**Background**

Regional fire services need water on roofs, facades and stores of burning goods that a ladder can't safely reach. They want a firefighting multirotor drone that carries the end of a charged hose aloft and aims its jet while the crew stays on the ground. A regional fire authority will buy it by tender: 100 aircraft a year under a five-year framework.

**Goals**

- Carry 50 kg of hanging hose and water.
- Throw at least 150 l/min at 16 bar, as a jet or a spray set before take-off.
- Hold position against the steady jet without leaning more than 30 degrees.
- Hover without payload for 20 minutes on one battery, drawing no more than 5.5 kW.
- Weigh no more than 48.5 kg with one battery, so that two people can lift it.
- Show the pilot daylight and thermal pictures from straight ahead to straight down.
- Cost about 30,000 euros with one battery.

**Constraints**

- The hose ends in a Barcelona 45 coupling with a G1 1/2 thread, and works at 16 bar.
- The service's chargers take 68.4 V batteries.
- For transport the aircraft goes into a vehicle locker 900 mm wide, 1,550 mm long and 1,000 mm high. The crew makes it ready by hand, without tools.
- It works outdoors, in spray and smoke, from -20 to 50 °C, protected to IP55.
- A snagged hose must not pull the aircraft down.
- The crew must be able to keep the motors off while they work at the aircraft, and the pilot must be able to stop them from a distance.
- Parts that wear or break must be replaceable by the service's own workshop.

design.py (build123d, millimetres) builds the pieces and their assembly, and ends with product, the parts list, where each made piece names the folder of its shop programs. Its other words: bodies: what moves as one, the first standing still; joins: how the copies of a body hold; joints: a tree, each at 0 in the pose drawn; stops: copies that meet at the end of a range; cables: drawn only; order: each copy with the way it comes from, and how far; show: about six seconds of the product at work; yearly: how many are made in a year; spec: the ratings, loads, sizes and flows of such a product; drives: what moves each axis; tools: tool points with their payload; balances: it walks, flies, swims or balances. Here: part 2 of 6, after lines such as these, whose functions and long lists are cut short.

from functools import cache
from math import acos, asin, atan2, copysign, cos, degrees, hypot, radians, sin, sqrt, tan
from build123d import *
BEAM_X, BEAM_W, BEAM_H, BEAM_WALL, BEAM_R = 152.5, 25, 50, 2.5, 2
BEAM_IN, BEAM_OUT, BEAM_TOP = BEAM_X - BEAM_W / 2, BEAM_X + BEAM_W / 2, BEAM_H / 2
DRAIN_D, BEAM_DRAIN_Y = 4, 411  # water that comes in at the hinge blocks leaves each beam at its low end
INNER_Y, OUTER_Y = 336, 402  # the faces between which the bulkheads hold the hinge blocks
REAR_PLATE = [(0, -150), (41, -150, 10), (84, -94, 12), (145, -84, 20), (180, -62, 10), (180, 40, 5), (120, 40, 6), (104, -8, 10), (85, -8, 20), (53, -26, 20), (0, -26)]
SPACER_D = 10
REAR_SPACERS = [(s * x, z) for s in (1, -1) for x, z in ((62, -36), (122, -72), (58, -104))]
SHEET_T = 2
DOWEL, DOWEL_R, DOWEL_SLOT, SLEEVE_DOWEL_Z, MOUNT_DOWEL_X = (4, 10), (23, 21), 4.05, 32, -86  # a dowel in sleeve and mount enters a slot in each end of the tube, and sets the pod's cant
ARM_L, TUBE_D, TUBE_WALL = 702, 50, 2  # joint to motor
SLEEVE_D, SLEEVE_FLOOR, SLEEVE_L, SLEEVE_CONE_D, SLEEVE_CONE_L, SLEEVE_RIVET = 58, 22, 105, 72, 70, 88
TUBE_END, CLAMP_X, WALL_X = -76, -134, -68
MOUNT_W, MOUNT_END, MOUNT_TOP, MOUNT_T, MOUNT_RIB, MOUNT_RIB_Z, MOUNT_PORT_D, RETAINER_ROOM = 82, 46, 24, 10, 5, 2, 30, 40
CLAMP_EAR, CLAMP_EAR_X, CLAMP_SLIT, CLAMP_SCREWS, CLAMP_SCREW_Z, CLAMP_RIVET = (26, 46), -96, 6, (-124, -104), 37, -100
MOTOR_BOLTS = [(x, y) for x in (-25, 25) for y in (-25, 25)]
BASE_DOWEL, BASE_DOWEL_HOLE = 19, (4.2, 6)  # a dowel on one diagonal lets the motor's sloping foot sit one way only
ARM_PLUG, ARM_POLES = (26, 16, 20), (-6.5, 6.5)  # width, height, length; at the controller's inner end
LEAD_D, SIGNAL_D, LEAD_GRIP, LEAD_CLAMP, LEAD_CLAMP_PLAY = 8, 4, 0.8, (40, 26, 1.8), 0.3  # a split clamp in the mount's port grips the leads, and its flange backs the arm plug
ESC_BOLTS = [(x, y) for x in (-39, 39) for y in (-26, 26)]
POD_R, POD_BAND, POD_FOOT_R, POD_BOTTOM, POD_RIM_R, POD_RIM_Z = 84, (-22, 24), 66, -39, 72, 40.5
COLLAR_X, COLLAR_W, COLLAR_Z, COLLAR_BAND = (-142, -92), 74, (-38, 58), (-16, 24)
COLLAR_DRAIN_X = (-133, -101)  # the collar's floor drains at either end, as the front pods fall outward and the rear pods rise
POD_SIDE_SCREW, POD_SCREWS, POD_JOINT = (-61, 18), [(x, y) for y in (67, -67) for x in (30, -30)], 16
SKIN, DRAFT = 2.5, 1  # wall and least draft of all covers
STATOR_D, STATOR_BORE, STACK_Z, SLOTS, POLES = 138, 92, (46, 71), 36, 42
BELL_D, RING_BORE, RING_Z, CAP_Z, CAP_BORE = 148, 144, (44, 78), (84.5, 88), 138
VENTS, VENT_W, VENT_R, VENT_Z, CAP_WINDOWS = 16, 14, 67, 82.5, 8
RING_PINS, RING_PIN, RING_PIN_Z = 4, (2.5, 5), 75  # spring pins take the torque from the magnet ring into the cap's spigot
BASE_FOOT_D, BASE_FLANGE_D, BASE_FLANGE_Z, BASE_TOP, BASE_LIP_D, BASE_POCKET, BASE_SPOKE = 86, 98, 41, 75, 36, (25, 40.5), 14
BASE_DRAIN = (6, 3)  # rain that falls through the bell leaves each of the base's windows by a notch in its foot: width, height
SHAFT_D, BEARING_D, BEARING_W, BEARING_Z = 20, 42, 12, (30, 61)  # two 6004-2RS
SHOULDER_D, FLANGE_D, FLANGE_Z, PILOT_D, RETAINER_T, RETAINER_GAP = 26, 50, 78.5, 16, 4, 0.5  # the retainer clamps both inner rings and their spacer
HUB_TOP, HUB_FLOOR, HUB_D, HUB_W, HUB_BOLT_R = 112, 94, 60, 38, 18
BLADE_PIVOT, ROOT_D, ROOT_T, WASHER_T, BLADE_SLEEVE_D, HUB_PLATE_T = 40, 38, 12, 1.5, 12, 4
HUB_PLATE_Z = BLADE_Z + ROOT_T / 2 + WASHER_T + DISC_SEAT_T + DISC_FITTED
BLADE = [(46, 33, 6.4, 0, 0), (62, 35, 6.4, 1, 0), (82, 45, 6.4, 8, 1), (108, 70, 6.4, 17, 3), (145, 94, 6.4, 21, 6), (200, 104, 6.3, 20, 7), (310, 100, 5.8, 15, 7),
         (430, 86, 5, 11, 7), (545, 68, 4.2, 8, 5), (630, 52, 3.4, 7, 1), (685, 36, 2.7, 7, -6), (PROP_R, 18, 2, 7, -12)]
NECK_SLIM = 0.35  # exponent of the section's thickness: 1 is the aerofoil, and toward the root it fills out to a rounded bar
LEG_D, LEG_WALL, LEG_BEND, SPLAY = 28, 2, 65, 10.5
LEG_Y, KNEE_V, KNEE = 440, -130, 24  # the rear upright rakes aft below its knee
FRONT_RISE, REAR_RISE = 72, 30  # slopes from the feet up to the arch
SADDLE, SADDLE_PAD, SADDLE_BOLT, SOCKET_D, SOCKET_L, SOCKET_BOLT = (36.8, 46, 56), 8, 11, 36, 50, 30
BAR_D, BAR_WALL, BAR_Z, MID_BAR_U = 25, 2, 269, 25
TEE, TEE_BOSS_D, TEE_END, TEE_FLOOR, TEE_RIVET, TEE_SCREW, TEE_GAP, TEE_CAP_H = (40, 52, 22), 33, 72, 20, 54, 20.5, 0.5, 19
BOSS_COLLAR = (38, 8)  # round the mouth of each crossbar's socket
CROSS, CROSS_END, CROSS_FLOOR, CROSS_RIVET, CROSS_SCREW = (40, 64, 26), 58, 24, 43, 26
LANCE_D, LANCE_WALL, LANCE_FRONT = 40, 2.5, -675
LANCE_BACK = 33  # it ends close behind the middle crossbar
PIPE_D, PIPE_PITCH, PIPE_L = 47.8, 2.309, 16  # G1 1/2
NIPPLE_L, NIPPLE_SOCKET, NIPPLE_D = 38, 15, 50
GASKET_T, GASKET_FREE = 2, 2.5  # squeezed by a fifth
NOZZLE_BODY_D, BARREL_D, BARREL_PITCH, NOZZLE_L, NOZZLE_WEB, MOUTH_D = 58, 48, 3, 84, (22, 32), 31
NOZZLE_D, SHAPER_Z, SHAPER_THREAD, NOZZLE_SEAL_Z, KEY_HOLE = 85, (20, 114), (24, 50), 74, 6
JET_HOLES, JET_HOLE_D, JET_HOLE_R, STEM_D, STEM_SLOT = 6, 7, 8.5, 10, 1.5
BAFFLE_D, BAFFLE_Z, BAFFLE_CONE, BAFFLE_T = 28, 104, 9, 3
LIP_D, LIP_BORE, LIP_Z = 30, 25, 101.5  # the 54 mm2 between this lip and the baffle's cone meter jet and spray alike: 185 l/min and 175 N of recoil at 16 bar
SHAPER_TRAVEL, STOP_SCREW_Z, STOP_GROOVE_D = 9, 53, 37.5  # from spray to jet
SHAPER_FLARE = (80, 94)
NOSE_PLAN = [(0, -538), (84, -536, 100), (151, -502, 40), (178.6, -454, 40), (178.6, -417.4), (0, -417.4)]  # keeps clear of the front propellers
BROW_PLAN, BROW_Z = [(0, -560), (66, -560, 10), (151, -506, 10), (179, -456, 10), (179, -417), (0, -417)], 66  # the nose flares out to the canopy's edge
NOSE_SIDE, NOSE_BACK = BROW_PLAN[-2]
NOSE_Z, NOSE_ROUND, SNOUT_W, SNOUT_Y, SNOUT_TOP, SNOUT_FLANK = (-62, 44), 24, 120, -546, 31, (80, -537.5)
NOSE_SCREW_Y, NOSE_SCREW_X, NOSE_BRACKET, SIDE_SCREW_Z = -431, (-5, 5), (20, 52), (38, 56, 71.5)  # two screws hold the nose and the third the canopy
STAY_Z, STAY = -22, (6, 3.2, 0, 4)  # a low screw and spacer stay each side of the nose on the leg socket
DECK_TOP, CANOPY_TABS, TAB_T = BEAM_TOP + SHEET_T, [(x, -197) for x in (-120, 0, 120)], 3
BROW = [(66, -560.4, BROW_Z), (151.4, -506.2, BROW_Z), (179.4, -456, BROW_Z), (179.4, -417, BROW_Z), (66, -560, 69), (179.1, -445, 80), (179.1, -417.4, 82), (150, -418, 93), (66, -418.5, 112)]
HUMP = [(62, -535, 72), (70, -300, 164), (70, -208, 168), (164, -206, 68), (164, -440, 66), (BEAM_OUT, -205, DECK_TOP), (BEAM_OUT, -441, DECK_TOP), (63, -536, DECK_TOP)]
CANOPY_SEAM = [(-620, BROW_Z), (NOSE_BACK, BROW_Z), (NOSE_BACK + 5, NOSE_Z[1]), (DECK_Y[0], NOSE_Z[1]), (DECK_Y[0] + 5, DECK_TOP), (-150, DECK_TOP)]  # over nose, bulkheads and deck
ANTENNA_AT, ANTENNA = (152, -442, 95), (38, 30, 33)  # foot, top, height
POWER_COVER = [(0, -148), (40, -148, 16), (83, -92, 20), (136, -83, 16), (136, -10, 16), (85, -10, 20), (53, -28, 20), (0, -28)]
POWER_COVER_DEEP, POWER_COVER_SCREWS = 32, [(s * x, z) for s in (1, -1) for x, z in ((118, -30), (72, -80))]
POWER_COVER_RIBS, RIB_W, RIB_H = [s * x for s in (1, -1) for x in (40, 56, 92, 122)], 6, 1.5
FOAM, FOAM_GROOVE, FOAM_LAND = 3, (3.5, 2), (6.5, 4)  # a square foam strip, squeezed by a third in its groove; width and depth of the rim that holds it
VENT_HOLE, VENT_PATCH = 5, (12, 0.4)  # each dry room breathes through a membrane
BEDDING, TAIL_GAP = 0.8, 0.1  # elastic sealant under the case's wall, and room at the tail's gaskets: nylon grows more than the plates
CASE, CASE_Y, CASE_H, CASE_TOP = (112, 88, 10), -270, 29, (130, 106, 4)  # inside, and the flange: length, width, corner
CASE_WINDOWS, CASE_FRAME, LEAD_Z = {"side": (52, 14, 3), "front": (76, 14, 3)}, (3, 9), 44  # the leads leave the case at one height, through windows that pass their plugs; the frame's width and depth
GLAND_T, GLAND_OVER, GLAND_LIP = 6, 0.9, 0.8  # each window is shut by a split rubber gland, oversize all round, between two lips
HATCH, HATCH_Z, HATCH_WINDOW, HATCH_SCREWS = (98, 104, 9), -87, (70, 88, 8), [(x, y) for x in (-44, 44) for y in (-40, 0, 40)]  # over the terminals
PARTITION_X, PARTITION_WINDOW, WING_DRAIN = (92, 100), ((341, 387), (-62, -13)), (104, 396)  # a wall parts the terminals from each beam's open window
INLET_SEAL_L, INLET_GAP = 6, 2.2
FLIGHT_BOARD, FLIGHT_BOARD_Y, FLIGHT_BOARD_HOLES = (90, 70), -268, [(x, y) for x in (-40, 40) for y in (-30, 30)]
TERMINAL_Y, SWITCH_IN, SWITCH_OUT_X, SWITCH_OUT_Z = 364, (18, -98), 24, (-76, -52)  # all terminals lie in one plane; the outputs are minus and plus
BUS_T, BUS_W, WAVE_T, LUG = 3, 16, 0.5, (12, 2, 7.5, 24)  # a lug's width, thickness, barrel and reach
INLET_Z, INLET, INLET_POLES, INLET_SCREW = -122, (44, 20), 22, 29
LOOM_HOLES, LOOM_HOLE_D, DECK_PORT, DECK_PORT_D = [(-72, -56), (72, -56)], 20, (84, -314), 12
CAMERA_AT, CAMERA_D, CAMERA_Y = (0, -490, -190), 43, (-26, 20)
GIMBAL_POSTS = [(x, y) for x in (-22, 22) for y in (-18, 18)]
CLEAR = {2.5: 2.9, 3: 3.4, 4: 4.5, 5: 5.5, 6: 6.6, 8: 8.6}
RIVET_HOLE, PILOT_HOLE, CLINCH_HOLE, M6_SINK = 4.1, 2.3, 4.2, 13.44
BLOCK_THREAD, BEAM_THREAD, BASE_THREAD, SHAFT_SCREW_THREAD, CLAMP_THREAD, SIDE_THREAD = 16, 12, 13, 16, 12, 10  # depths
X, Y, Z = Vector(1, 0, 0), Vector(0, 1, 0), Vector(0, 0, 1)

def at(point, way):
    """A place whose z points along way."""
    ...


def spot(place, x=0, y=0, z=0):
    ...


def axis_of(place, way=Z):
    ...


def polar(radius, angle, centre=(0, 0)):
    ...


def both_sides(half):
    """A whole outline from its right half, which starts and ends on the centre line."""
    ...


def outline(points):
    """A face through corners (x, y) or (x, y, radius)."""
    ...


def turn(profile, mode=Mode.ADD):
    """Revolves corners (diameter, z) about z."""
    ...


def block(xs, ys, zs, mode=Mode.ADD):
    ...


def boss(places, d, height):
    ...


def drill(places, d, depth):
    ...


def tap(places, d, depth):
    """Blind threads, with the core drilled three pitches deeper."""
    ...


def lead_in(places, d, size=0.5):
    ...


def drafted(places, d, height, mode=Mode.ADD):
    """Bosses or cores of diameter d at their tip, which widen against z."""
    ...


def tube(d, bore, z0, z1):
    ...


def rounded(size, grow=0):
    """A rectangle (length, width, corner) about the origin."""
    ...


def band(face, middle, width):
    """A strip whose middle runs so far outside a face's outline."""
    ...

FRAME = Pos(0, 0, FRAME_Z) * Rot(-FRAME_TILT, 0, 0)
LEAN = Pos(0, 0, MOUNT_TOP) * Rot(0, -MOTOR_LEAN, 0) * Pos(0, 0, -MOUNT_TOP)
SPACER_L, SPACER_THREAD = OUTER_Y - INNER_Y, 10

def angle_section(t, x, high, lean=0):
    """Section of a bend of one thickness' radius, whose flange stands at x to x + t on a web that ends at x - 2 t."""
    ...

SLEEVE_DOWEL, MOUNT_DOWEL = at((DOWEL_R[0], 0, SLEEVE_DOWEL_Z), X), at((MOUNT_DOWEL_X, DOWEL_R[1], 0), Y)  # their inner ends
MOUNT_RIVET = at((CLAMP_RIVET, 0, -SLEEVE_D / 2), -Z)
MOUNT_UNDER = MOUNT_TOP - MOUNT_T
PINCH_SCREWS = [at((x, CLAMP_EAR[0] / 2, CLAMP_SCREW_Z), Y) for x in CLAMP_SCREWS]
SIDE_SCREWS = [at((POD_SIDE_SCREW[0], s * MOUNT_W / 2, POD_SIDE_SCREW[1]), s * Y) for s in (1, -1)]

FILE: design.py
MOUNT_PORT = at((TUBE_END, 0, 0), -X)
CLAMP_BORE, CLAMP_SLIT_END = TUBE_D + 0.06, TUBE_END - 8


def motor_key(end):
    """The mouth of the dowel's hole in the motor's seat. The motors of the front (-1) and the rear (1) arms face opposite ways."""
    return Pos(-end * BASE_DOWEL, -end * BASE_DOWEL, MOUNT_TOP)


def make_motor_mount(end):
    half = MOUNT_W / 2
    with BuildPart() as mount:
        with BuildSketch(Plane.YZ.offset(CLAMP_X)) as ring:
            Circle(SLEEVE_D / 2)
            Rectangle(*CLAMP_EAR, align=(Align.CENTER, Align.MIN))
            fillet(ring.vertices().filter_by(lambda v: 20 < v.Y < 30), 6.5)
        extrude(amount=TUBE_END - CLAMP_X)
        block((CLAMP_EAR_X, 0), (-half, half), (SLEEVE_D / 2, 60), Mode.SUBTRACT)
        with BuildSketch(Plane.XY.offset(MOUNT_TOP)):
            add(outline([(TUBE_END, -half), (MOUNT_END, -half, 12), (MOUNT_END, half, 12), (TUBE_END, half)]))
        extrude(amount=MOUNT_RIB_Z - MOUNT_TOP)
        block((TUBE_END, WALL_X), (-half, half), (-SLEEVE_D / 2, SLEEVE_D / 2))
        with BuildSketch(Plane.XY.offset(MOUNT_UNDER)):
            add(outline([(WALL_X, MOUNT_RIB - half, 6.5), (70, MOUNT_RIB - half), (70, half - MOUNT_RIB), (WALL_X, half - MOUNT_RIB, 6.5)]))
        extrude(amount=-MOUNT_TOP, mode=Mode.SUBTRACT)  # room for the speed controller
        drill([at((CLAMP_X, 0, 0), -X)], CLAMP_BORE, TUBE_END - CLAMP_X)
        lead_in([at((CLAMP_X, 0, 0), -X)], CLAMP_BORE, 0.8)
        drill([MOUNT_PORT], MOUNT_PORT_D, WALL_X - TUBE_END + 1)
        with BuildSketch(Plane.XY.offset(20)):
            with Locations((CLAMP_X, 0)):
                SlotOverall(2 * (CLAMP_SLIT_END - CLAMP_X), CLAMP_SLIT)
        extrude(amount=CLAMP_EAR[1], mode=Mode.SUBTRACT)
        drill(PINCH_SCREWS, 5, CLAMP_EAR[0])
        drill(PINCH_SCREWS, CLEAR[5], CLAMP_EAR[0] / 2)
        drill([Pos(0, 0, MOUNT_TOP)], RETAINER_ROOM, MOUNT_T)
        with Locations(*(at((x, y, MOUNT_UNDER), -Z) for x, y in MOTOR_BOLTS)):
            CounterSinkHole(CLEAR[6] / 2, M6_SINK / 2, MOUNT_T, 90)
        drill([Pos(x, y, MOUNT_TOP) for x, y in ESC_BOLTS], 4, MOUNT_T)
        tap(SIDE_SCREWS, 4, SIDE_THREAD)
        drill([MOUNT_RIVET], RIVET_HOLE, 6)
        drill([MOUNT_DOWEL * Pos(0, 0, DOWEL[1])], DOWEL[0], DOWEL[1])
        drill([motor_key(end)], DOWEL[0], MOUNT_T)
    return mount.part


def make_lead_clamp():
    """One half. The mount's port keeps the two shut on the leads."""
    wide, high, thick = LEAD_CLAMP
    with BuildPart() as clamp:
        boss([at((TUBE_END, 0, 0), X)], MOUNT_PORT_D - LEAD_CLAMP_PLAY, WALL_X - TUBE_END)
        chamfer(clamp.edges().sort_by(Axis.X)[0], 1)
        with BuildSketch(Plane.YZ.offset(WALL_X)):
            RectangleRounded(wide, high, 4)
        extrude(amount=thick)
        block((TUBE_END, 0), (-wide, wide), (0, high / 2), Mode.INTERSECT)
        for y, d in (*((y, LEAD_D) for y in ARM_POLES), (0, SIGNAL_D)):
            drill([at((WALL_X + thick, y, 0), X)], d - LEAD_GRIP, WALL_X + thick - TUBE_END)
    return clamp.part


BASE_SEAT = LEAN.inverse() * Pos(0, 0, MOUNT_TOP)  # the sloping underside
BASE_BOLTS = [BASE_SEAT * at((x, y, 0), -Z) for x, y in MOTOR_BOLTS]
BASE_KEY = BASE_SEAT * at((BASE_DOWEL, BASE_DOWEL, 0), -Z)
BASE_DRAINS = [BASE_SEAT * Rot(0, 0, 90 * k) * Pos(BASE_POCKET[1]) for k in range(4)]
BASE_BOTTOM, BASE_LIP_Z = 22, BEARING_Z[1] + BEARING_W
CIRCLIP_GROOVE = (44.5, 1.85)  # DIN 472, 42 x 1.75


def base_profile():
    """Outside and inside, each from the bottom up, as (diameter, z). The lip closes round the shaft's shoulder, under its flange, and keeps spray off the bearing's seal."""
    seat, groove_z = STATOR_BORE - 0.05, BEARING_Z[0] - CIRCLIP_GROOVE[1]
    outside = [(BASE_FOOT_D, BASE_BOTTOM), (BASE_FOOT_D, BASE_FLANGE_Z), (BASE_FLANGE_D, BASE_FLANGE_Z), (BASE_FLANGE_D, STACK_Z[0]), (seat, STACK_Z[0]), (seat, BASE_TOP - 1), (seat - 2, BASE_TOP)]
    inside = [(BEARING_D + 1, BASE_BOTTOM), (BEARING_D + 1, 25.5), (BEARING_D, 26.5), (BEARING_D, groove_z), (CIRCLIP_GROOVE[0], groove_z), (CIRCLIP_GROOVE[0], BEARING_Z[0]),
              (BEARING_D, BEARING_Z[0]), (BEARING_D, BASE_LIP_Z), (BASE_LIP_D, BASE_LIP_Z), (BASE_LIP_D, BASE_LIP_Z + 0.5), (SHOULDER_D + 1, BASE_LIP_Z + 0.5), (SHOULDER_D + 1, BASE_TOP)]
    return outside, inside


def sectors(count, inner, outer, spoke, corner, start):
    with BuildSketch() as windows:
        Circle(outer)
        Circle(inner, mode=Mode.SUBTRACT)
        with PolarLocations(outer, count, start):
            Rectangle(2 * outer, spoke, mode=Mode.SUBTRACT)
        fillet(windows.vertices(), corner)
    return windows.sketch


def make_motor_base():
    outside, inside = base_profile()
    with BuildPart() as base:
        turn(outside + inside[::-1])
        split(bisect_by=Plane(BASE_SEAT), keep=Keep.TOP)
        extrude(sectors(4, *BASE_POCKET, BASE_SPOKE, 6.5, 45), BASE_TOP, mode=Mode.SUBTRACT)
        with Locations(*BASE_DRAINS):
            Box(BASE_DRAIN[0], BASE_DRAIN[0], 2 * BASE_DRAIN[1], mode=Mode.SUBTRACT)
        tap(BASE_BOLTS, 6, BASE_THREAD)
        drill([BASE_KEY], *BASE_DOWEL_HOLE)
    return base.part


# Plain turned rings: diameter, bore, and the heights of both faces
BEARING_SPACER = (BEARING_D - 0.2, BASE_LIP_D + 1, 0, BEARING_Z[1] - BEARING_Z[0] - BEARING_W)
SHAFT_SPACER = (SHOULDER_D - 1, SHAFT_D + 0.5, *BEARING_SPACER[2:])
SHAFT_RETAINER = (SHOULDER_D, CLEAR[8], 0, RETAINER_T)
BLADE_SLEEVE = (BLADE_SLEEVE_D - 0.1, 8.2, 0, HUB_PLATE_Z - HUB_TOP)


def make_bearing_spacer():
    return tube(*BEARING_SPACER)


def make_shaft_spacer():
    return tube(*SHAFT_SPACER)


HUB_BOLTS = [polar(HUB_BOLT_R, a) for a in (45, 135, 225, 315)]
SHAFT_END, SHAFT_TOP = BEARING_Z[0] + RETAINER_GAP, HUB_FLOOR - 1


def shaft_profile():
    pilot, journal = PILOT_D - 0.03, SHAFT_D + 0.005
    return [(journal - 1.6, SHAFT_END), (journal, SHAFT_END + 0.8), (journal, BASE_LIP_Z), (SHOULDER_D, BASE_LIP_Z), (SHOULDER_D, FLANGE_Z), (FLANGE_D, FLANGE_Z),
            (FLANGE_D, CAP_Z[0]), (pilot, CAP_Z[0]), (pilot, SHAFT_TOP - 0.8), (pilot - 1.6, SHAFT_TOP)]


def make_motor_shaft():
    with BuildPart() as shaft:
        turn([(0, SHAFT_END), *shaft_profile(), (0, SHAFT_TOP)])
        tap([at((0, 0, SHAFT_END), -Z)], 8, SHAFT_SCREW_THREAD)
        drill([Pos(x, y, CAP_Z[0]) for x, y in HUB_BOLTS], 6, CAP_Z[0] - FLANGE_Z)
    return shaft.part


def make_shaft_retainer():
    return tube(*SHAFT_RETAINER)


def cap_profile():
    spigot, low = RING_BORE - 0.05, STACK_Z[1] + 1
    outside = [(spigot - 1, low), (spigot, low + 0.5), (spigot, RING_Z[1]), (BELL_D, RING_Z[1]), (BELL_D, CAP_Z[1] - 2), (BELL_D - 4, CAP_Z[1])]
    inside = [(CAP_BORE, low), (CAP_BORE, CAP_Z[0]), (PILOT_D, CAP_Z[0]), (PILOT_D, CAP_Z[1])]
    return outside, inside


RING_PIN_PLACES = [Rot(0, 0, 360 * k / RING_PINS) * at((BELL_D / 2, 0, RING_PIN_Z), X) for k in range(RING_PINS)]


def make_bell_cap():
    outside, inside = cap_profile()
    with BuildPart() as cap:
        turn(outside + inside[::-1])
        extrude(Pos(0, 0, CAP_Z[0]) * sectors(CAP_WINDOWS, 36, 64, 11, 5.5, 0), 5, mode=Mode.SUBTRACT)
        drill([Pos(x, y, CAP_Z[1]) for x, y in HUB_BOLTS], CLEAR[6], 5)
        with BuildSketch(Plane.XY.offset(VENT_Z)):
            with PolarLocations(VENT_R, VENTS, 180 / VENTS):
                RectangleRounded(VENT_W, VENT_W, 3.5, align=(Align.MIN, Align.CENTER))
        extrude(amount=CAP_Z[1] - VENT_Z, mode=Mode.SUBTRACT)
        drill(RING_PIN_PLACES, RING_PIN[0], RING_PIN[1] + 1)
    return cap.part


def make_propeller_hub():
    with BuildPart() as hub:
        with BuildSketch(Plane.XY.offset(CAP_Z[1])) as plan:
            SlotCenterToCenter(2 * BLADE_PIVOT, HUB_W)
            Circle(HUB_D / 2)
            fillet(plan.vertices().filter_by(lambda v: abs(v.X) < HUB_D / 2), 10)
        extrude(amount=HUB_TOP - CAP_Z[1])
        drill([Pos(0, 0, HUB_TOP)], FLANGE_D, HUB_TOP - HUB_FLOOR)
        drill([Pos(0, 0, HUB_FLOOR)], PILOT_D, HUB_FLOOR)
        drill([Pos(x, y, HUB_FLOOR) for x, y in HUB_BOLTS], CLEAR[6], HUB_FLOOR)
        drill([Pos(s * BLADE_PIVOT, 0, HUB_TOP) for s in (1, -1)], 8, HUB_TOP)
    return hub.part


def make_hub_plate():
    with BuildPart() as plate:
        with BuildSketch():
            SlotCenterToCenter(2 * BLADE_PIVOT, HUB_W - 2)
            with GridLocations(2 * BLADE_PIVOT, 0, 2, 1):
                Circle(CLEAR[8] / 2, mode=Mode.SUBTRACT)
            SlotOverall(40, 14, mode=Mode.SUBTRACT)
        extrude(amount=HUB_PLATE_T)
    return plate.part


def make_blade_sleeve():
    return tube(*BLADE_SLEEVE)


def aerofoil(row, hand):
    """The upper and the lower line of a blade's section, each from the leading edge to the trailing edge."""
    radius, chord, thick, twist, rise = row
    pivot = 0.5 - 0.15 * min((radius - BLADE[0][0]) / 100, 1)
    camber = 0.04 * chord * min(twist / 7, 1)
    slim = min(max(radius / 160, NECK_SLIM), 1)
    place = Pos(radius - BLADE_PIVOT, 0, rise) * Rot(hand * twist, 0, 0)
    lines = []
    for side in (1, -1):
        steps = [0.1 * k / 10 + 0.9 * (k / 10) ** 2 for k in range(11)]
        half = [0.4 + (thick / 2 - 0.4) * (2.6 * sqrt(u) * (1 - u)) ** slim for u in steps]
        lines.append([spot(place, 0, hand * (pivot - u) * chord, camber * (4 * u * (1 - u) - 0.6) + side * h) for u, h in zip(steps, half)])
    return lines


def blade_section(row, hand):
    upper, lower = aerofoil(row, hand)
    curves = [Edge.make_spline(line, parameters=list(range(len(line)))) for line in (upper, lower)]
    return Face(Wire([curves[0], Edge.make_line(upper[-1], lower[-1]), curves[1], Edge.make_line(lower[0], upper[0])]))


def make_blade(hand):
    """Bought as a balanced pair. The neck rises at the coning angle, so that it carries its 4.5 kN at full speed in plain tension."""
    face = ROOT_D - ROOT_T * tan(radians(1.5))
    with BuildPart() as blade:
        loft([blade_section(row, hand) for row in BLADE])
        turn([(0, ROOT_T / 2), (face, ROOT_T / 2), (ROOT_D, 0), (face, -ROOT_T / 2), (0, -ROOT_T / 2)])
        Hole(BLADE_SLEEVE_D / 2)
    return blade.part


TUBE_WAY = at((COLLAR_X[0] - 40, 0, 0), -X), TUBE_D + 0.6, 48
GUARD_TOWERS = [Pos(x, y, POD_JOINT - 3) for x, y in POD_SCREWS], 6.5, 60


def pod_half(up, wall):
    """The outer shape of the pod's upper (1) or lower (-1) half, or with a wall the room inside it."""
    slope = tan(radians(DRAFT))

    def arch(x, half, heights, corner, lean=0):
        half, high = half - wall, heights[up > 0] - up * wall
        top = half - abs(high) * slope
        return Pos(x) * Rot(0, lean * up * DRAFT, 0) * Plane.YZ.location * outline([(half, 0), (top, high, corner - wall), (-top, high, corner - wall), (-half, 0)])

    band = Pos(0, 0, POD_BAND[up > 0] - up * wall / 2), POD_R - 0.5 - wall
    last = (Pos(0, 0, POD_RIM_Z - wall), POD_RIM_R - wall / 2) if up > 0 else (Pos(0, 0, POD_BOTTOM + wall), POD_FOOT_R - wall / 2)
    (a, b), half, small = COLLAR_X, COLLAR_W / 2, (COLLAR_Z[0] + 4, COLLAR_Z[1] - 4)
    with BuildPart() as body:
        loft([place * Face(Wire.make_circle(r)) for place, r in ((Pos(), POD_R - wall), band, last)], ruled=True)
        loft([arch(-28, 75, (-31, 32.5), 18, -1), arch(b - 6 + wall, half + 7, (-33, 32.5), 10, 1)], ruled=True)  # neck
        loft([arch(a + wall, half - 4, small, 14, 1), arch(a + 5 + wall / 2, half, COLLAR_Z, 18), arch(b - 5 - wall / 2, half, COLLAR_Z, 18), arch(b - 0.9 * wall, half - 4, small, 14, -1)], ruled=True)  # collar; its room runs on into the neck's
        if not wall:
            loft([arch(a + 6, half + 1, COLLAR_BAND, 2, 1), arch(b - 3, half + 1, COLLAR_BAND, 2, -1)], ruled=True)  # band along the seam
        if up < 0:
            with BuildSketch(Plane.XY.offset(POD_BOTTOM + 1 + wall)):
                with Locations((10, 0)):
                    RectangleRounded(90 - 1.4 * wall, 70 - 1.4 * wall, 16 - 0.7 * wall)
            extrude(amount=-4, taper=30)  # skid
    return body.part


def pod_shell(up):
    with BuildPart() as shell:
        add(pod_half(up, 0))
        add(pod_half(up, SKIN), mode=Mode.SUBTRACT)
        drill(TUBE_WAY[:1], *TUBE_WAY[1:])
    return shell.part


COVER_SCREWS, KEY_WAY = [p * Pos(0, 0, SKIN + 0.1) for p in SIDE_SCREWS], 9


def make_pod_cover(drilled=True):
    x, z = POD_SIDE_SCREW
    with BuildPart() as cover:
        drafted([at((*p, POD_JOINT), -Z) for p in POD_SCREWS], 6, 30)
        with BuildSketch(Plane.XY.offset(z - 7)):
            with Locations(*((x, s * (MOUNT_W / 2 + 0.15 + SKIN / 2)) for s in (1, -1))):
                Rectangle(12, SKIN)
        extrude(amount=35, taper=-0.55)  # tabs that lie against the motor mount
        add(pod_half(1, SKIN / 2), mode=Mode.INTERSECT)
        add(pod_shell(1))
        drill([Pos(0, 0, POD_RIM_Z)], STATOR_D - 2, POD_RIM_Z - MOUNT_TOP - 7)
        drill([at((*p, POD_JOINT), -Z) for p in POD_SCREWS], PILOT_HOLE, 13)
        if drilled:
            drill([p * Pos(0, 0, 1) for p in COVER_SCREWS], CLEAR[4], SKIN + 2)
            drill([p * Pos(0, 0, 30) for p in COVER_SCREWS], KEY_WAY, 26)
    return cover.part


def make_pod_guard():
    with BuildPart() as guard:
        add(pod_half(-1, SKIN / 2))
        extrude(Face(Wire.make_circle(POD_R)), POD_JOINT)
        drafted([Pos(x, y, POD_JOINT) for x, y in POD_SCREWS], 10, 60, Mode.INTERSECT)
        add(pod_shell(-1))
        with BuildSketch(Plane.XY.offset(POD_BOTTOM - 4)):
            with Locations((10, 0)), GridLocations(0, 10, 1, 5):
                SlotOverall(66, 5)
        extrude(amount=10, mode=Mode.SUBTRACT)  # air for the controller's fins, and a drain
        drill([at((x, 0, COLLAR_Z[0]), -Z) for x in COLLAR_DRAIN_X], DRAIN_D, 2 * SKIN)
        drill([Pos(x, y, POD_JOINT) for x, y in POD_SCREWS], CLEAR[3], 4)
        drafted(*GUARD_TOWERS, Mode.SUBTRACT)
    return guard.part


# ---------------------------------------------------------------- landing gear

PAD_Z = -BEAM_TOP - SADDLE_PAD
LEG_PLANES = [FRAME * Pos(s * BEAM_X, 0, PAD_Z) * Rot(0, -s * SPLAY, 0) * Plane.YZ.location for s in (1, -1)]
LEG_TOP = -2


def leg_v(u, z):
    """The v at which the leg's plane stands at height z."""
    return (z - spot(LEG_PLANES[0], u).Z) / axis_of(LEG_PLANES[0], Y).Z


def leg_corners():
    """The corners of the leg's centre line, front socket first. Both feet touch the ground."""
    plane, knee = LEG_PLANES[0], radians(KNEE)
    foot_z = LEG_D / 2 + LEG_BEND * hypot(axis_of(plane, X).Z, axis_of(plane, Y).Z)
    arch = leg_v(MID_BAR_U, BAR_Z)
    front_u = LEG_BEND - LEG_Y
    front_v, front_half = leg_v(front_u, foot_z), radians(90 - FRONT_RISE) / 2
    front = (-LEG_Y, front_v - LEG_BEND / tan(front_half))
    rear_u = LEG_Y
    for _ in range(12):
        rear_v = leg_v(rear_u, foot_z)
        rear_u = LEG_Y + (KNEE_V - rear_v) * tan(knee) - LEG_BEND / cos(knee)
    rear_half = radians(90 - KNEE - REAR_RISE) / 2
    rear = polar(LEG_BEND / sin(rear_half), degrees(knee + rear_half) - 90, (rear_u, rear_v))
    return [(-LEG_Y, LEG_TOP), front, (front[0] + (arch - front[1]) / tan(radians(FRONT_RISE)), arch),
            (rear[0] - (arch - rear[1]) / tan(radians(REAR_RISE)), arch), rear, (LEG_Y, KNEE_V), (LEG_Y, LEG_TOP)]


LEG_CORNERS = leg_corners()
LEG_BOLTS = [at((s * (LEG_Y + LEG_D / 2), -SOCKET_BOLT, 0), s * X) for s in (1, -1)]


def make_leg():
    with BuildPart() as leg:
        with BuildLine() as path:
            FilletPolyline(*LEG_CORNERS, radius=LEG_BEND)
        with BuildSketch(Plane(origin=LEG_CORNERS[0], z_dir=-Y)):
            Circle(LEG_D / 2)
            Circle(LEG_D / 2 - LEG_WALL, mode=Mode.SUBTRACT)
        sweep(path=path.wire())
        drill(LEG_BOLTS, CLEAR[5], LEG_D)
    return leg.part


SOCKET_AXIS = Rot(0, -SPLAY, 0)
SOCKET_CROSS = SOCKET_AXIS * at((0, SOCKET_D / 2, -SOCKET_BOLT), Y)
SADDLE_BOLTS = [at((SADDLE[0] / 2, 0, z - PAD_Z), X) for z in (-SADDLE_BOLT, SADDLE_BOLT)]
LEG_SEAT_D, SADDLE_CHEEK = LEG_D + 0.2, (SADDLE[0] - BEAM_W) / 2
STAY_TAPS = [at((SADDLE[0] / 2, 0, STAY_Z - PAD_Z), X)]


def make_leg_socket():
    w, length, high = SADDLE
    with BuildPart() as socket:
        with BuildSketch(Plane.XY.offset(-10)):
            RectangleRounded(w, length, 7)
        extrude(amount=high + 10)
        split(bisect_by=Plane(SOCKET_AXIS), keep=Keep.TOP)
        block((-BEAM_W / 2 - 0.05, BEAM_W / 2 + 0.05), (-length, length), (SADDLE_PAD, high), Mode.SUBTRACT)
        mouth = SOCKET_AXIS * at((0, 0, -SOCKET_L), -Z)
        boss([SOCKET_AXIS * Pos(0, 0, -SOCKET_L)], SOCKET_D, SOCKET_L)
        drill([mouth], LEG_SEAT_D, SOCKET_L + LEG_TOP)
        lead_in([mouth], LEG_SEAT_D, 0.8)
        drill([SOCKET_CROSS], CLEAR[5], SOCKET_D)
        drill(SADDLE_BOLTS, CLEAR[6], w)
        drill(STAY_TAPS, 3, SADDLE_CHEEK)
    return socket.part


BAR_SEAT_D = BAR_D + 0.3  # glue line


def saddle_body(size, end, floor, rivet, tube_d, lean):
    """A half clamp for a tube along x, with a socket for a crossbar along z."""
    seam = Rot(0, lean, 0)
    with BuildPart() as body:
        with BuildSketch(Plane.XY.offset(size[2])):
            RectangleRounded(size[0], size[1], 5)
        extrude(amount=-size[2] - 10)
        split(bisect_by=Plane(seam).offset(TEE_GAP), keep=Keep.TOP)
        boss([Pos(0, 0, size[2])], TEE_BOSS_D, end - size[2])
        boss([Pos(0, 0, end - BOSS_COLLAR[1])], *BOSS_COLLAR)
        drill([seam * at((size[0], 0, 0), X)], tube_d, 2 * size[0])
        drill([Pos(0, 0, end)], BAR_SEAT_D, end - floor)
        lead_in([Pos(0, 0, end)], BAR_SEAT_D, 0.6)
        drill([at((0, TEE_BOSS_D / 2, rivet), Y)], RIVET_HOLE, TEE_BOSS_D / 2)
    return body.part


def tee_screws(lean):
    return [Rot(0, lean, 0) * at((0, s * TEE_SCREW, TEE_GAP), -Z) for s in (1, -1)]


def make_tee(lean):
    with BuildPart() as tee:
        add(saddle_body(TEE, TEE_END, TEE_FLOOR, TEE_RIVET, LEG_D, lean))
        tap(tee_screws(lean), 5, CLAMP_THREAD)
    return tee.part


TEE_CAP_SEAT, TEE_CAP_BORE = 6, 10


def make_tee_cap():
    half = TEE[1] / 2 + 1
    with BuildPart() as cap:
        with BuildSketch(Plane.YZ):
            add(outline([(-half, -TEE_GAP), (-half, -8, 3), (-11, -TEE_CAP_H, 16), (11, -TEE_CAP_H, 16), (half, -8, 3), (half, -TEE_GAP)]))
            Circle(LEG_D / 2, mode=Mode.SUBTRACT)
        extrude(amount=TEE[0] / 2, both=True)
        holes = [at((0, s * TEE_SCREW, -TEE_CAP_H), -Z) for s in (1, -1)]
        drill(holes, TEE_CAP_BORE, TEE_CAP_H - TEE_CAP_SEAT)
        drill(holes, CLEAR[5], TEE_CAP_H)
    return cap.part


CROSS_CLEAR, CROSS_TAP = Pos(0, CROSS_SCREW, CROSS[2]), at((0, -CROSS_SCREW, TEE_GAP), -Z)


def make_lance_clamp():
    """Two of these face each other round the lance; each takes the other's screw."""
    with BuildPart() as clamp:
        add(saddle_body(CROSS, CROSS_END, CROSS_FLOOR, CROSS_RIVET, LANCE_D, 0))
        drill([CROSS_CLEAR], CLEAR[5], CROSS[2])
        tap([CROSS_TAP], 5, CLAMP_THREAD)
    return clamp.part


def on_leg(side, a, b):
    """Where the straight from corner a to corner b passes the crossbars' height, and its direction."""
    p, q = (spot(LEG_PLANES[side < 0], *LEG_CORNERS[k]) for k in (a, b))
    return p + (q - p) * ((BAR_Z - p.Z) / (q.Z - p.Z)), (q - p).normalized()


def tee_place(side, a, b):
    point, along = on_leg(side, a, b)
    return Plane(point, x_dir=along - X * along.X, z_dir=-side * X).location


def cap_place(side, a, b):
    point, along = on_leg(side, a, b)
    return Plane(point, x_dir=along, z_dir=-side * (X - along * along.X)).location


STRAIGHTS = {"front": (0, 1), "middle": (2, 3), "rear": (5, 4)}
BAR_ENDS = {name: on_leg(1, *ends)[0] for name, ends in STRAIGHTS.items()}


TEES = [tee_place(s, *ends) for ends in STRAIGHTS.values() for s in (1, -1)]
CAPS = [cap_place(s, *ends) for ends in STRAIGHTS.values() for s in (1, -1)]
CROSSES = [Plane((0, BAR_ENDS[name].Y, BAR_Z), x_dir=Y, z_dir=s * X).location for name in ("front", "middle") for s in (1, -1)]
BARS = [Plane((0, tee.position.Y, BAR_Z), x_dir=axis_of(tee, X), z_dir=-axis_of(tee)).location for tee in TEES[:5]]
BAR_RIVETS = [*(tee * at((0, TEE_BOSS_D / 2, TEE_RIVET), Y) for tee in TEES), *(cross * at((0, TEE_BOSS_D / 2, CROSS_RIVET), Y) for cross in CROSSES)]


def bar_span(k):
    """A crossbar's two ends and its rivet holes. The front and middle bars are in halves; the last runs from leg to leg."""
    end = abs(TEES[k].position.X) - TEE_FLOOR - 0.5
    rivets = BAR_RIVETS[k], BAR_RIVETS[k + 6 if k < 4 else 5]
    return CROSS_FLOOR + 0.5 if k < 4 else -end, end, [BARS[k].inverse() * p * Pos(0, 0, (BAR_D - TEE_BOSS_D) / 2) for p in rivets]


def make_crossbar(k):
    start, end, rivets = bar_span(k)
    with BuildPart() as bar:
        add(tube(BAR_D, BAR_D - 2 * BAR_WALL, start, end))
        drill(rivets, RIVET_HOLE, BAR_D / 2)
    return bar.part


# ---------------------------------------------------------------- lance

LANCE_BORE = LANCE_D - 2 * LANCE_WALL


def make_lance():
    with BuildPart() as lance:
        with BuildSketch(Plane.XZ.offset(-LANCE_BACK)):
            Circle(LANCE_D / 2)
            Circle(LANCE_BORE / 2, mode=Mode.SUBTRACT)
        extrude(amount=LANCE_BACK - LANCE_FRONT)
    return lance.part

def nipple_profile():
    relief = -PIPE_L - 4
    outside = [(NIPPLE_D - 4, -NIPPLE_L), (NIPPLE_D, 2 - NIPPLE_L), (NIPPLE_D, relief), (44, relief), (44, -PIPE_L), (PIPE_D, -PIPE_L), (PIPE_D, -1.5), (PIPE_D - 3, 0)]
    inside = [(LANCE_D + 1.2, -NIPPLE_L), (LANCE_D + 0.2, 0.5 - NIPPLE_L), (LANCE_D + 0.2, NIPPLE_SOCKET - NIPPLE_L), (LANCE_BORE, NIPPLE_SOCKET - NIPPLE_L), (LANCE_BORE, 0)]
    return outside, inside


def make_lance_nipple():
    """Welded on each end of the lance: G1 1/2 male, sealing on its end face."""
    outside, inside = nipple_profile()
    with BuildPart() as nipple:
        turn(outside + inside[::-1])
    return nipple.part


NOZZLE_SEAL = (38, 3)  # O-ring bore and cord
BARREL_SEAL_D = 43


def nozzle_body_profile():
    a, b = SHAPER_THREAD
    stop_z = STOP_SCREW_Z + SHAPER_TRAVEL + 5 / 2
    stop_groove = [(STOP_GROOVE_D, b), (STOP_GROOVE_D, stop_z), (BARREL_SEAL_D, stop_z)]
    groove = [(BARREL_SEAL_D, NOZZLE_SEAL_Z - 2), (NOZZLE_SEAL[0], NOZZLE_SEAL_Z - 2), (NOZZLE_SEAL[0], NOZZLE_SEAL_Z + 2), (BARREL_SEAL_D, NOZZLE_SEAL_Z + 2)]
    outside = [(NOZZLE_BODY_D - 2, -PIPE_L), (NOZZLE_BODY_D, 1 - PIPE_L), (NOZZLE_BODY_D, SHAPER_Z[0]), (44, SHAPER_Z[0]), (44, a), (BARREL_D, a), (BARREL_D, b - 2.5), (BARREL_SEAL_D, b),
               *stop_groove, *groove, (BARREL_SEAL_D, NOZZLE_L - 2), (BARREL_SEAL_D - 2, NOZZLE_L), (LIP_D, NOZZLE_L), (LIP_D, LIP_Z)]
    rear = [(PIPE_D, -PIPE_L), (PIPE_D, -3), (49, -3), (49, GASKET_T), (LANCE_BORE, GASKET_T), (LANCE_BORE, NOZZLE_WEB[0])]
    front = [(LIP_BORE, NOZZLE_WEB[1]), (LIP_BORE, LIP_Z)]
    return outside, rear, front


JET_PLACES = [at((*polar(JET_HOLE_R, 360 * k / JET_HOLES), NOZZLE_WEB[0]), -Z) for k in range(JET_HOLES)]


def make_nozzle_body():
    outside, rear, front = nozzle_body_profile()
    with BuildPart() as body:
        turn([*outside, *front[::-1], (6, NOZZLE_WEB[1]), (6, NOZZLE_WEB[0]), *rear[::-1]])
        drill(JET_PLACES, JET_HOLE_D, NOZZLE_WEB[1] - NOZZLE_WEB[0])
    return body.part


def stem_profile():
    seat = NOZZLE_WEB[1]
    return [(4.6, seat - 11), (6, seat - 10.3), (6, seat - 2), (4.5, seat - 2), (4.5, seat), (STEM_D, seat), (STEM_D, BAFFLE_Z - BAFFLE_CONE), (BAFFLE_D, BAFFLE_Z), (BAFFLE_D, BAFFLE_Z + BAFFLE_T)]


def make_nozzle_stem():
    """Screwed into the body's web with thread lock."""
    points = stem_profile()
    with BuildPart() as stem:
        turn([(0, points[0][1]), *points, (0, points[-1][1])])
        block((-BAFFLE_D, BAFFLE_D), (-STEM_SLOT / 2, STEM_SLOT / 2), (points[-1][1] - STEM_SLOT, points[-1][1]), Mode.SUBTRACT)
    return stem.part


def shaper_profile():
    a, b = SHAPER_Z
    seal = BARREL_SEAL_D + 0.15
    outside = [(56, a), (58, a + 1), (58, SHAPER_FLARE[0]), (NOZZLE_D, SHAPER_FLARE[1]), (NOZZLE_D, b - 2), (NOZZLE_D - 4, b)]
    relief, cone = SHAPER_THREAD[1] + 2, STOP_SCREW_Z + 4.5  # the O-ring passes the stop screws' holes in a recess, and meets its lead-in beyond them
    rear = [(BARREL_D, a), (BARREL_D, relief - 5), (49, relief - 5), (49, relief), (46, relief), (46, cone), (seal + 1.6, cone), (seal, cone + 3), (seal, NOZZLE_L + 1), (MOUTH_D, NOZZLE_L + 7)]
    front = [(MOUTH_D, b - 12), (39, b - 6), (50, b - 6), (54, b)]
    return outside, rear, front


SHAPER_KEY_HOLES = [Pos(s * 33, 0, SHAPER_Z[1]) for s in (1, -1)]
STOP_SCREWS = [Rot(0, 0, a) * at((NOZZLE_BODY_D / 2, 0, STOP_SCREW_Z), X) for a in (30, 150, 270)]


def make_nozzle_sleeve():
    """Screwed back, it lets the water leave the baffle as a spray; forward, its mouth draws the spray into a jet."""
    outside, rear, front = shaper_profile()
    with BuildPart() as sleeve:
        turn([*outside, *front[::-1], *rear[::-1]])
        drill(SHAPER_KEY_HOLES, KEY_HOLE, KEY_HOLE)
        drill(STOP_SCREWS, 5, 10)
    return sleeve.part


# ---------------------------------------------------------------- covers

def nose_body(wall):
    """The nose's outer shape, or with a wall the room inside it, open above and behind."""

    def plan(half, z):
        with BuildSketch(Plane.XY.offset(z), mode=Mode.PRIVATE) as level:
            add(outline(both_sides([(x, y + 4 * wall * (y > NOSE_BACK - 1), *radius) for x, y, *radius in half])))
            if wall:
                offset(amount=-wall, kind=Kind.INTERSECTION)
        return level.sketch

    with BuildPart() as body:
        extrude(plan(NOSE_PLAN, NOSE_Z[1]), NOSE_Z[1] - NOSE_Z[0] - wall, -Z, taper=DRAFT)
        fillet(body.edges().group_by(Axis.Z)[0].sort_by(Axis.Y)[:-1], NOSE_ROUND - wall)
        loft([plan(NOSE_PLAN, NOSE_Z[1]), plan(BROW_PLAN, BROW_Z)], ruled=True)
    return body.part


def side_wall(z):
    return NOSE_SIDE - (BROW_Z - z) * tan(radians(DRAFT))


NOSE_SIDE_SCREWS = [at((s * side_wall(z), NOSE_SCREW_Y, z), (s, 0, -tan(radians(DRAFT)))) for s in (1, -1) for z in SIDE_SCREW_Z[:2]]
STAY_SCREWS = [at((s * (side_wall(STAY_Z) + 0.03), -LEG_Y, STAY_Z), s * X) for s in (1, -1)]
CANOPY_SCREWS = [at((s * (BROW[3][0] - 0.1), NOSE_SCREW_Y, SIDE_SCREW_Z[2]), (s, 0, -tan(radians(DRAFT)))) for s in (1, -1)]
NOSE_PORT_D, NOSE_PORT = 14, Pos(CAMERA_AT[0], CAMERA_AT[1], NOSE_Z[0] + 10)
NOSE_EDGE = Plane((0, NOSE_BACK, BROW_Z), z_dir=(0, *polar(1, -3.5 * DRAFT)))  # the open back leans, to shut the mould on
RADAR_PORT, RADAR_PORT_D = at((0, SNOUT_Y, -44), -Y), 14


def make_nose_cover(drilled=True):
    with BuildPart() as nose:
        add(nose_body(0))
        add(nose_body(SKIN), mode=Mode.SUBTRACT)
        split(bisect_by=NOSE_EDGE, keep=Keep.BOTTOM)
        with BuildSketch(Plane.XY.offset(NOSE_Z[0] - 1)):
            with Locations(*((s * 175, -LEG_Y + 18) for s in (1, -1))):
                RectangleRounded(80, 100, 14)
        extrude(amount=NOSE_ROUND - 1, taper=2 * DRAFT, mode=Mode.SUBTRACT)  # for the legs
        drill([NOSE_PORT * Pos(x, y) for x, y in GIMBAL_POSTS], CLEAR[3], 12)
        drill([NOSE_PORT], NOSE_PORT_D, 12)
        if drilled:
            drill([p * Pos(0, 0, 1) for p in NOSE_SIDE_SCREWS + STAY_SCREWS], CLEAR[3], SKIN + 2)
            drill([RADAR_PORT], RADAR_PORT_D, 20)
    return nose.part


def make_snout():
    back = SNOUT_Y + 25
    with BuildPart() as snout:
        for wall, mode in ((0, Mode.ADD), (SKIN, Mode.SUBTRACT)):
            with BuildPart(mode=mode):
                with BuildSketch(Plane.XY.offset(NOSE_Z[0])):
                    add(outline(both_sides([(0, SNOUT_Y), (SNOUT_W / 2, SNOUT_Y, 8), (*SNOUT_FLANK, 8), (SNOUT_FLANK[0], back + 2 * wall), (0, back + 2 * wall)])))
                    if wall:
                        offset(amount=-wall)
                extrude(amount=SNOUT_TOP + 8 - NOSE_Z[0])
                with BuildSketch(Plane.YZ):
                    add(outline([(SNOUT_Y - 8, NOSE_Z[0]), (SNOUT_Y - 8, SNOUT_TOP - 4), (SNOUT_Y + 16, SNOUT_TOP + 8), (back + 8, SNOUT_TOP + 8), (back + 8, NOSE_Z[0])]))
                    if wall:
                        offset(amount=-wall)
                extrude(amount=SNOUT_W, both=True, mode=Mode.INTERSECT)
        with BuildSketch(Plane.XZ.offset(-SNOUT_Y - 5)):
            RectangleRounded(68, 28, 8)
        extrude(amount=4)
        with BuildSketch(Plane.XZ.offset(-SNOUT_Y)):
            RectangleRounded(60, 20, 5)
        extrude(amount=-3, mode=Mode.SUBTRACT)  # recess
        add(nose_body(0), mode=Mode.SUBTRACT)
        drill([RADAR_PORT], RADAR_PORT_D, 6)
    return snout.part


NOSE_FLANGE, NOSE_FOOT = side_wall(BEAM_TOP) - SKIN - SHEET_T - BEAM_X - 0.02, -9
NOSE_BRACKET_NUTS = [at((side_wall(z) - SKIN - BEAM_X, 0, z - BEAM_TOP), (1, 0, -tan(radians(DRAFT)))) for z in SIDE_SCREW_Z]


def make_nose_bracket():
    """Stands on the side beam and carries nose and canopy."""
    half, high = NOSE_BRACKET[0] / 2, NOSE_BRACKET[1]
    with BuildPart() as bracket:
        block((NOSE_FOOT, NOSE_FLANGE - SHEET_T - 1), (-half, half), (0, SHEET_T))
        extrude(Plane.XZ * angle_section(SHEET_T, NOSE_FLANGE, high, DRAFT), half, both=True)
        drill([Pos(x, 0, SHEET_T) for x in NOSE_SCREW_X], CLEAR[3], SHEET_T)
        drill(NOSE_BRACKET_NUTS, CLINCH_HOLE, SHEET_T + 1)
    return bracket.part


def facets(points, wall):
    """A faceted body through the right half's corners, or with a wall the room inside it, open below."""
    body = ConvexPolyhedron([(s * x, y, z) for x, y, z in points for s in (1, -1)], mode=Mode.PRIVATE)
    for face in body.faces() if wall else []:
        if face.normal_at().Z > -0.99:
            body = body.split(Plane(face).offset(-wall), Keep.BOTTOM)
    return body


ANTENNAS = [Pos(s * ANTENNA_AT[0], *ANTENNA_AT[1:]) for s in (1, -1)]
ANTENNA_PAD, ANTENNA_STUD = SKIN, 12


def below_canopy():
    return extrude(Plane.YZ * outline([*CANOPY_SEAM, (CANOPY_SEAM[-1][0], 0), (CANOPY_SEAM[0][0], 0)]), 240, both=True, mode=Mode.PRIVATE)


def canopy_body(wall):
    with BuildPart() as body:
        add([facets(BROW, wall), facets(HUMP, wall)])
        drafted([p * Pos(0, 0, -wall) for p in ANTENNAS], ANTENNA[0] + 1 - 2 * wall, ANTENNA_AT[2] - BROW_Z - wall)
    return body.part


def make_canopy(drilled=True):
    with BuildPart() as canopy:
        add(canopy_body(0))
        for x, y in CANOPY_TABS:
            block((x - 8, x + 8), (y - 10, y + 6), (DECK_TOP, DECK_TOP + TAB_T))
        add(canopy_body(SKIN), mode=Mode.SUBTRACT)
        add(below_canopy(), mode=Mode.SUBTRACT)
        drill(ANTENNAS, ANTENNA_STUD + 0.4, ANTENNA_PAD)
        drill([Pos(x, y, DECK_TOP + TAB_T) for x, y in CANOPY_TABS], CLEAR[3], TAB_T)
        if drilled:
            drill([p * Pos(0, 0, 1) for p in CANOPY_SCREWS], CLEAR[3], SKIN + 2)
    return canopy.part


TAIL_EDGE = BEAM_IN - 0.4


def tail_plan():
    with BuildSketch() as plan:
        add(outline(both_sides(REAR_PLATE)))
        Rectangle(2 * TAIL_EDGE, 400, mode=Mode.INTERSECT)
    return plan.sketch


def tail_walls():
    """The outer wall and the two partitions."""
    with BuildSketch() as walls:
        with GridLocations(2 * PARTITION_X[0] + SKIN, 0, 2, 1):
            Rectangle(SKIN, 400)
        add(tail_plan(), mode=Mode.INTERSECT)
        add(band(tail_plan(), -SKIN / 2, SKIN))
    return walls.sketch


GASKET_AT = FOAM_LAND[0] / 2


def tail_room():
    """The outside of the gaskets' lands, round the dry middle."""
    x, corner, (a, b) = PARTITION_X[0] + FOAM_LAND[0], FOAM_LAND[0] + 0.2, REAR_PLATE[2:4]
    low = a[1] + (b[1] - a[1]) * (x - a[0]) / (b[0] - a[0])
    return outline(both_sides([*REAR_PLATE[:3], (x, low, corner), (x, REAR_PLATE[-4][1], corner), *REAR_PLATE[-3:]]))


def make_tail_housing():
    """The wall between the two rear bulkheads, located by the spacers, which also set its gaskets' squeeze. Its middle is dry; its wings are open to the beams, and drain."""
    deep, (near, far), (ys, zs) = SPACER_L - 2 * TAIL_GAP, PARTITION_X, PARTITION_WINDOW
    with BuildPart() as housing:
        extrude(Pos(0, 0, TAIL_GAP) * tail_walls(), deep)
        for z, way in ((TAIL_GAP, Z), (SPACER_L - TAIL_GAP, -Z)):
            extrude(Pos(0, 0, z) * band(tail_room(), -GASKET_AT, FOAM_LAND[0]), FOAM_LAND[1], way)
            extrude(Pos(0, 0, z) * band(tail_room(), -GASKET_AT, FOAM_GROOVE[0]), FOAM_GROOVE[1], way, mode=Mode.SUBTRACT)
        for s, (x, y) in zip((1, -1), REAR_SPACERS[1::3]):
            with BuildSketch(Plane.XY.offset(TAIL_GAP)):
                with Locations((x, y)):
                    Circle(SPACER_D / 2 + 2.5)
                    Rectangle(3, 14, align=(Align.CENTER, Align.MAX))
                    Circle(SPACER_D / 2 + 0.25, mode=Mode.SUBTRACT)
            extrude(amount=deep)
            block((s * near, s * far), (zs[0] - SKIN, zs[1] + 4), (OUTER_Y - ys[0] + SKIN, OUTER_Y - ys[1] - SKIN))
            block((s * near, s * far), zs, [OUTER_Y - y for y in ys], Mode.SUBTRACT)
            block((s * (TAIL_EDGE - SKIN - 1), s * TAIL_EDGE), (-BEAM_TOP, BEAM_TOP - 4), (3, SPACER_L - 3), Mode.SUBTRACT)
            drill([at((s * WING_DRAIN[0], REAR_PLATE[2][1], OUTER_Y - WING_DRAIN[1]), -Y)], DRAIN_D, 10)
        extrude(tail_plan(), SPACER_L, mode=Mode.INTERSECT)
    return housing.part


def make_bedding(walls):
    with BuildPart() as bedding:
        extrude(walls, BEDDING)
    return bedding.part


LUG_Y = TERMINAL_Y + LUG[1]  # two lugs lie back to back on each output: the front arm's, and the rear arm's
# The straights on which cables cross the right partition: diameter, start and end. The arms' leads go by their arm's end and by minus (0) or plus (1)
TAIL_RUNS = {(-1, 0): (8, (76, LUG_Y - LUG[2] / 2, SWITCH_OUT_Z[0]), (114, 370, -11.5)), (-1, 1): (8, (74, LUG_Y - LUG[2] / 2, SWITCH_OUT_Z[1]), (115, 363, -3.5)),
             (1, 0): (8, (66, LUG_Y + LUG[2] / 2, SWITCH_OUT_Z[0]), (122, 383, -3)), (1, 1): (8, (70, LUG_Y + LUG[2] / 2, SWITCH_OUT_Z[1]), (116, 374, -3)),
             "link": (4, (LOOM_HOLES[1][0], 349, -60), (126, 361, 12))}


def make_tail_seal(side):
    with BuildPart() as seal:
        block(PARTITION_X, *PARTITION_WINDOW)
        for d, start, end in TAIL_RUNS.values():
            way = Vector(end) - Vector(start)
            drill([at(end, way)], d, way.length)
        if side < 0:
            mirror(about=Plane.YZ, mode=Mode.REPLACE)
    return seal.part


def make_gasket(face, middle):
    """At its free height, standing on the floor of its groove."""
    with BuildPart() as gasket:
        extrude(band(face, middle, FOAM), FOAM)
    return gasket.part


def make_tail_hatch():
    with BuildPart() as hatch:
        extrude(rounded(HATCH), FOAM_LAND[1])
        chamfer(hatch.edges().group_by(Axis.Z)[-1], 1)
        extrude(band(rounded(HATCH_WINDOW), GASKET_AT, FOAM_GROOVE[0]), FOAM_GROOVE[1], mode=Mode.SUBTRACT)
        drill([Pos(x, y, FOAM_LAND[1]) for x, y in HATCH_SCREWS], CLEAR[3], FOAM_LAND[1])
        drill([Pos(0, 0, FOAM_LAND[1])], VENT_HOLE, FOAM_LAND[1])
    return hatch.part


POWER_COVER_FACE = outline(both_sides(POWER_COVER))
INLET_FACE = (*INLET, 4)


def power_cover_body(wall):
    with BuildPart() as body:
        with BuildSketch():
            add(POWER_COVER_FACE)
            if wall:
                offset(amount=-wall)
        extrude(amount=POWER_COVER_DEEP - wall)
        fillet(body.edges().group_by(Axis.Z)[-1], 13 - wall)
    return body.part


def make_power_cover():
    collar = Pos(0, INLET_Z, POWER_COVER_DEEP - INLET_SEAL_L - 1)
    with BuildPart() as cover:
        with Locations(*((x, 0, 0) for x in POWER_COVER_RIBS)):
            Box(RIB_W, 400, 100)
        add(power_cover_body(-RIB_H), mode=Mode.INTERSECT)
        add(power_cover_body(0))
        add(power_cover_body(SKIN), mode=Mode.SUBTRACT)
        extrude(band(POWER_COVER_FACE, -GASKET_AT, FOAM_LAND[0]), FOAM_LAND[1])
        extrude(band(POWER_COVER_FACE, -GASKET_AT, FOAM_GROOVE[0]), FOAM_GROOVE[1], mode=Mode.SUBTRACT)
        boss([Pos(x, y) for x, y in POWER_COVER_SCREWS], 11, POWER_COVER_DEEP - 1)
        drill([Pos(x, y, 50) for x, y in POWER_COVER_SCREWS], 7, 47)
        drill([Pos(x, y, 3) for x, y in POWER_COVER_SCREWS], CLEAR[3], 3)
        extrude(collar * rounded(INLET_FACE, INLET_GAP + SKIN), INLET_SEAL_L)
        extrude(collar * rounded(INLET_FACE, INLET_GAP), 2 * INLET_SEAL_L, mode=Mode.SUBTRACT)
        extrude(collar * rounded(INLET_FACE, FOAM), 1, taper=45, mode=Mode.SUBTRACT)  # leads the foam in
    return cover.part


def make_inlet_seal():
    with BuildPart() as seal:
        extrude(band(rounded(INLET_FACE), FOAM / 2, FOAM), -INLET_SEAL_L)
    return seal.part


# Right, left and front; each lies on the inside of its wall, with z outward
WINDOW_PLACES = [Plane((x, y, LEAD_Z - DECK_TOP), x_dir=along_, z_dir=way).location
                 for x, y, along_, way in ((CASE[0] / 2, FLIGHT_BOARD_Y - CASE_Y, Y, X), (-CASE[0] / 2, FLIGHT_BOARD_Y - CASE_Y, Y, -X), (0, -CASE[1] / 2, X, -Y))]
GLAND_SEAT = Pos(0, 0, (CASE_FRAME[1] - GLAND_T) / 2)
GLAND_LEADS = {"side": {"front right": 4, "rear right": 4, "payload": 4, "radio": 3}, "front": {"forward radar": 3, "gimbal": 3.5, "height radar": 3, "inertial unit": 2}}  # diameters, by plug
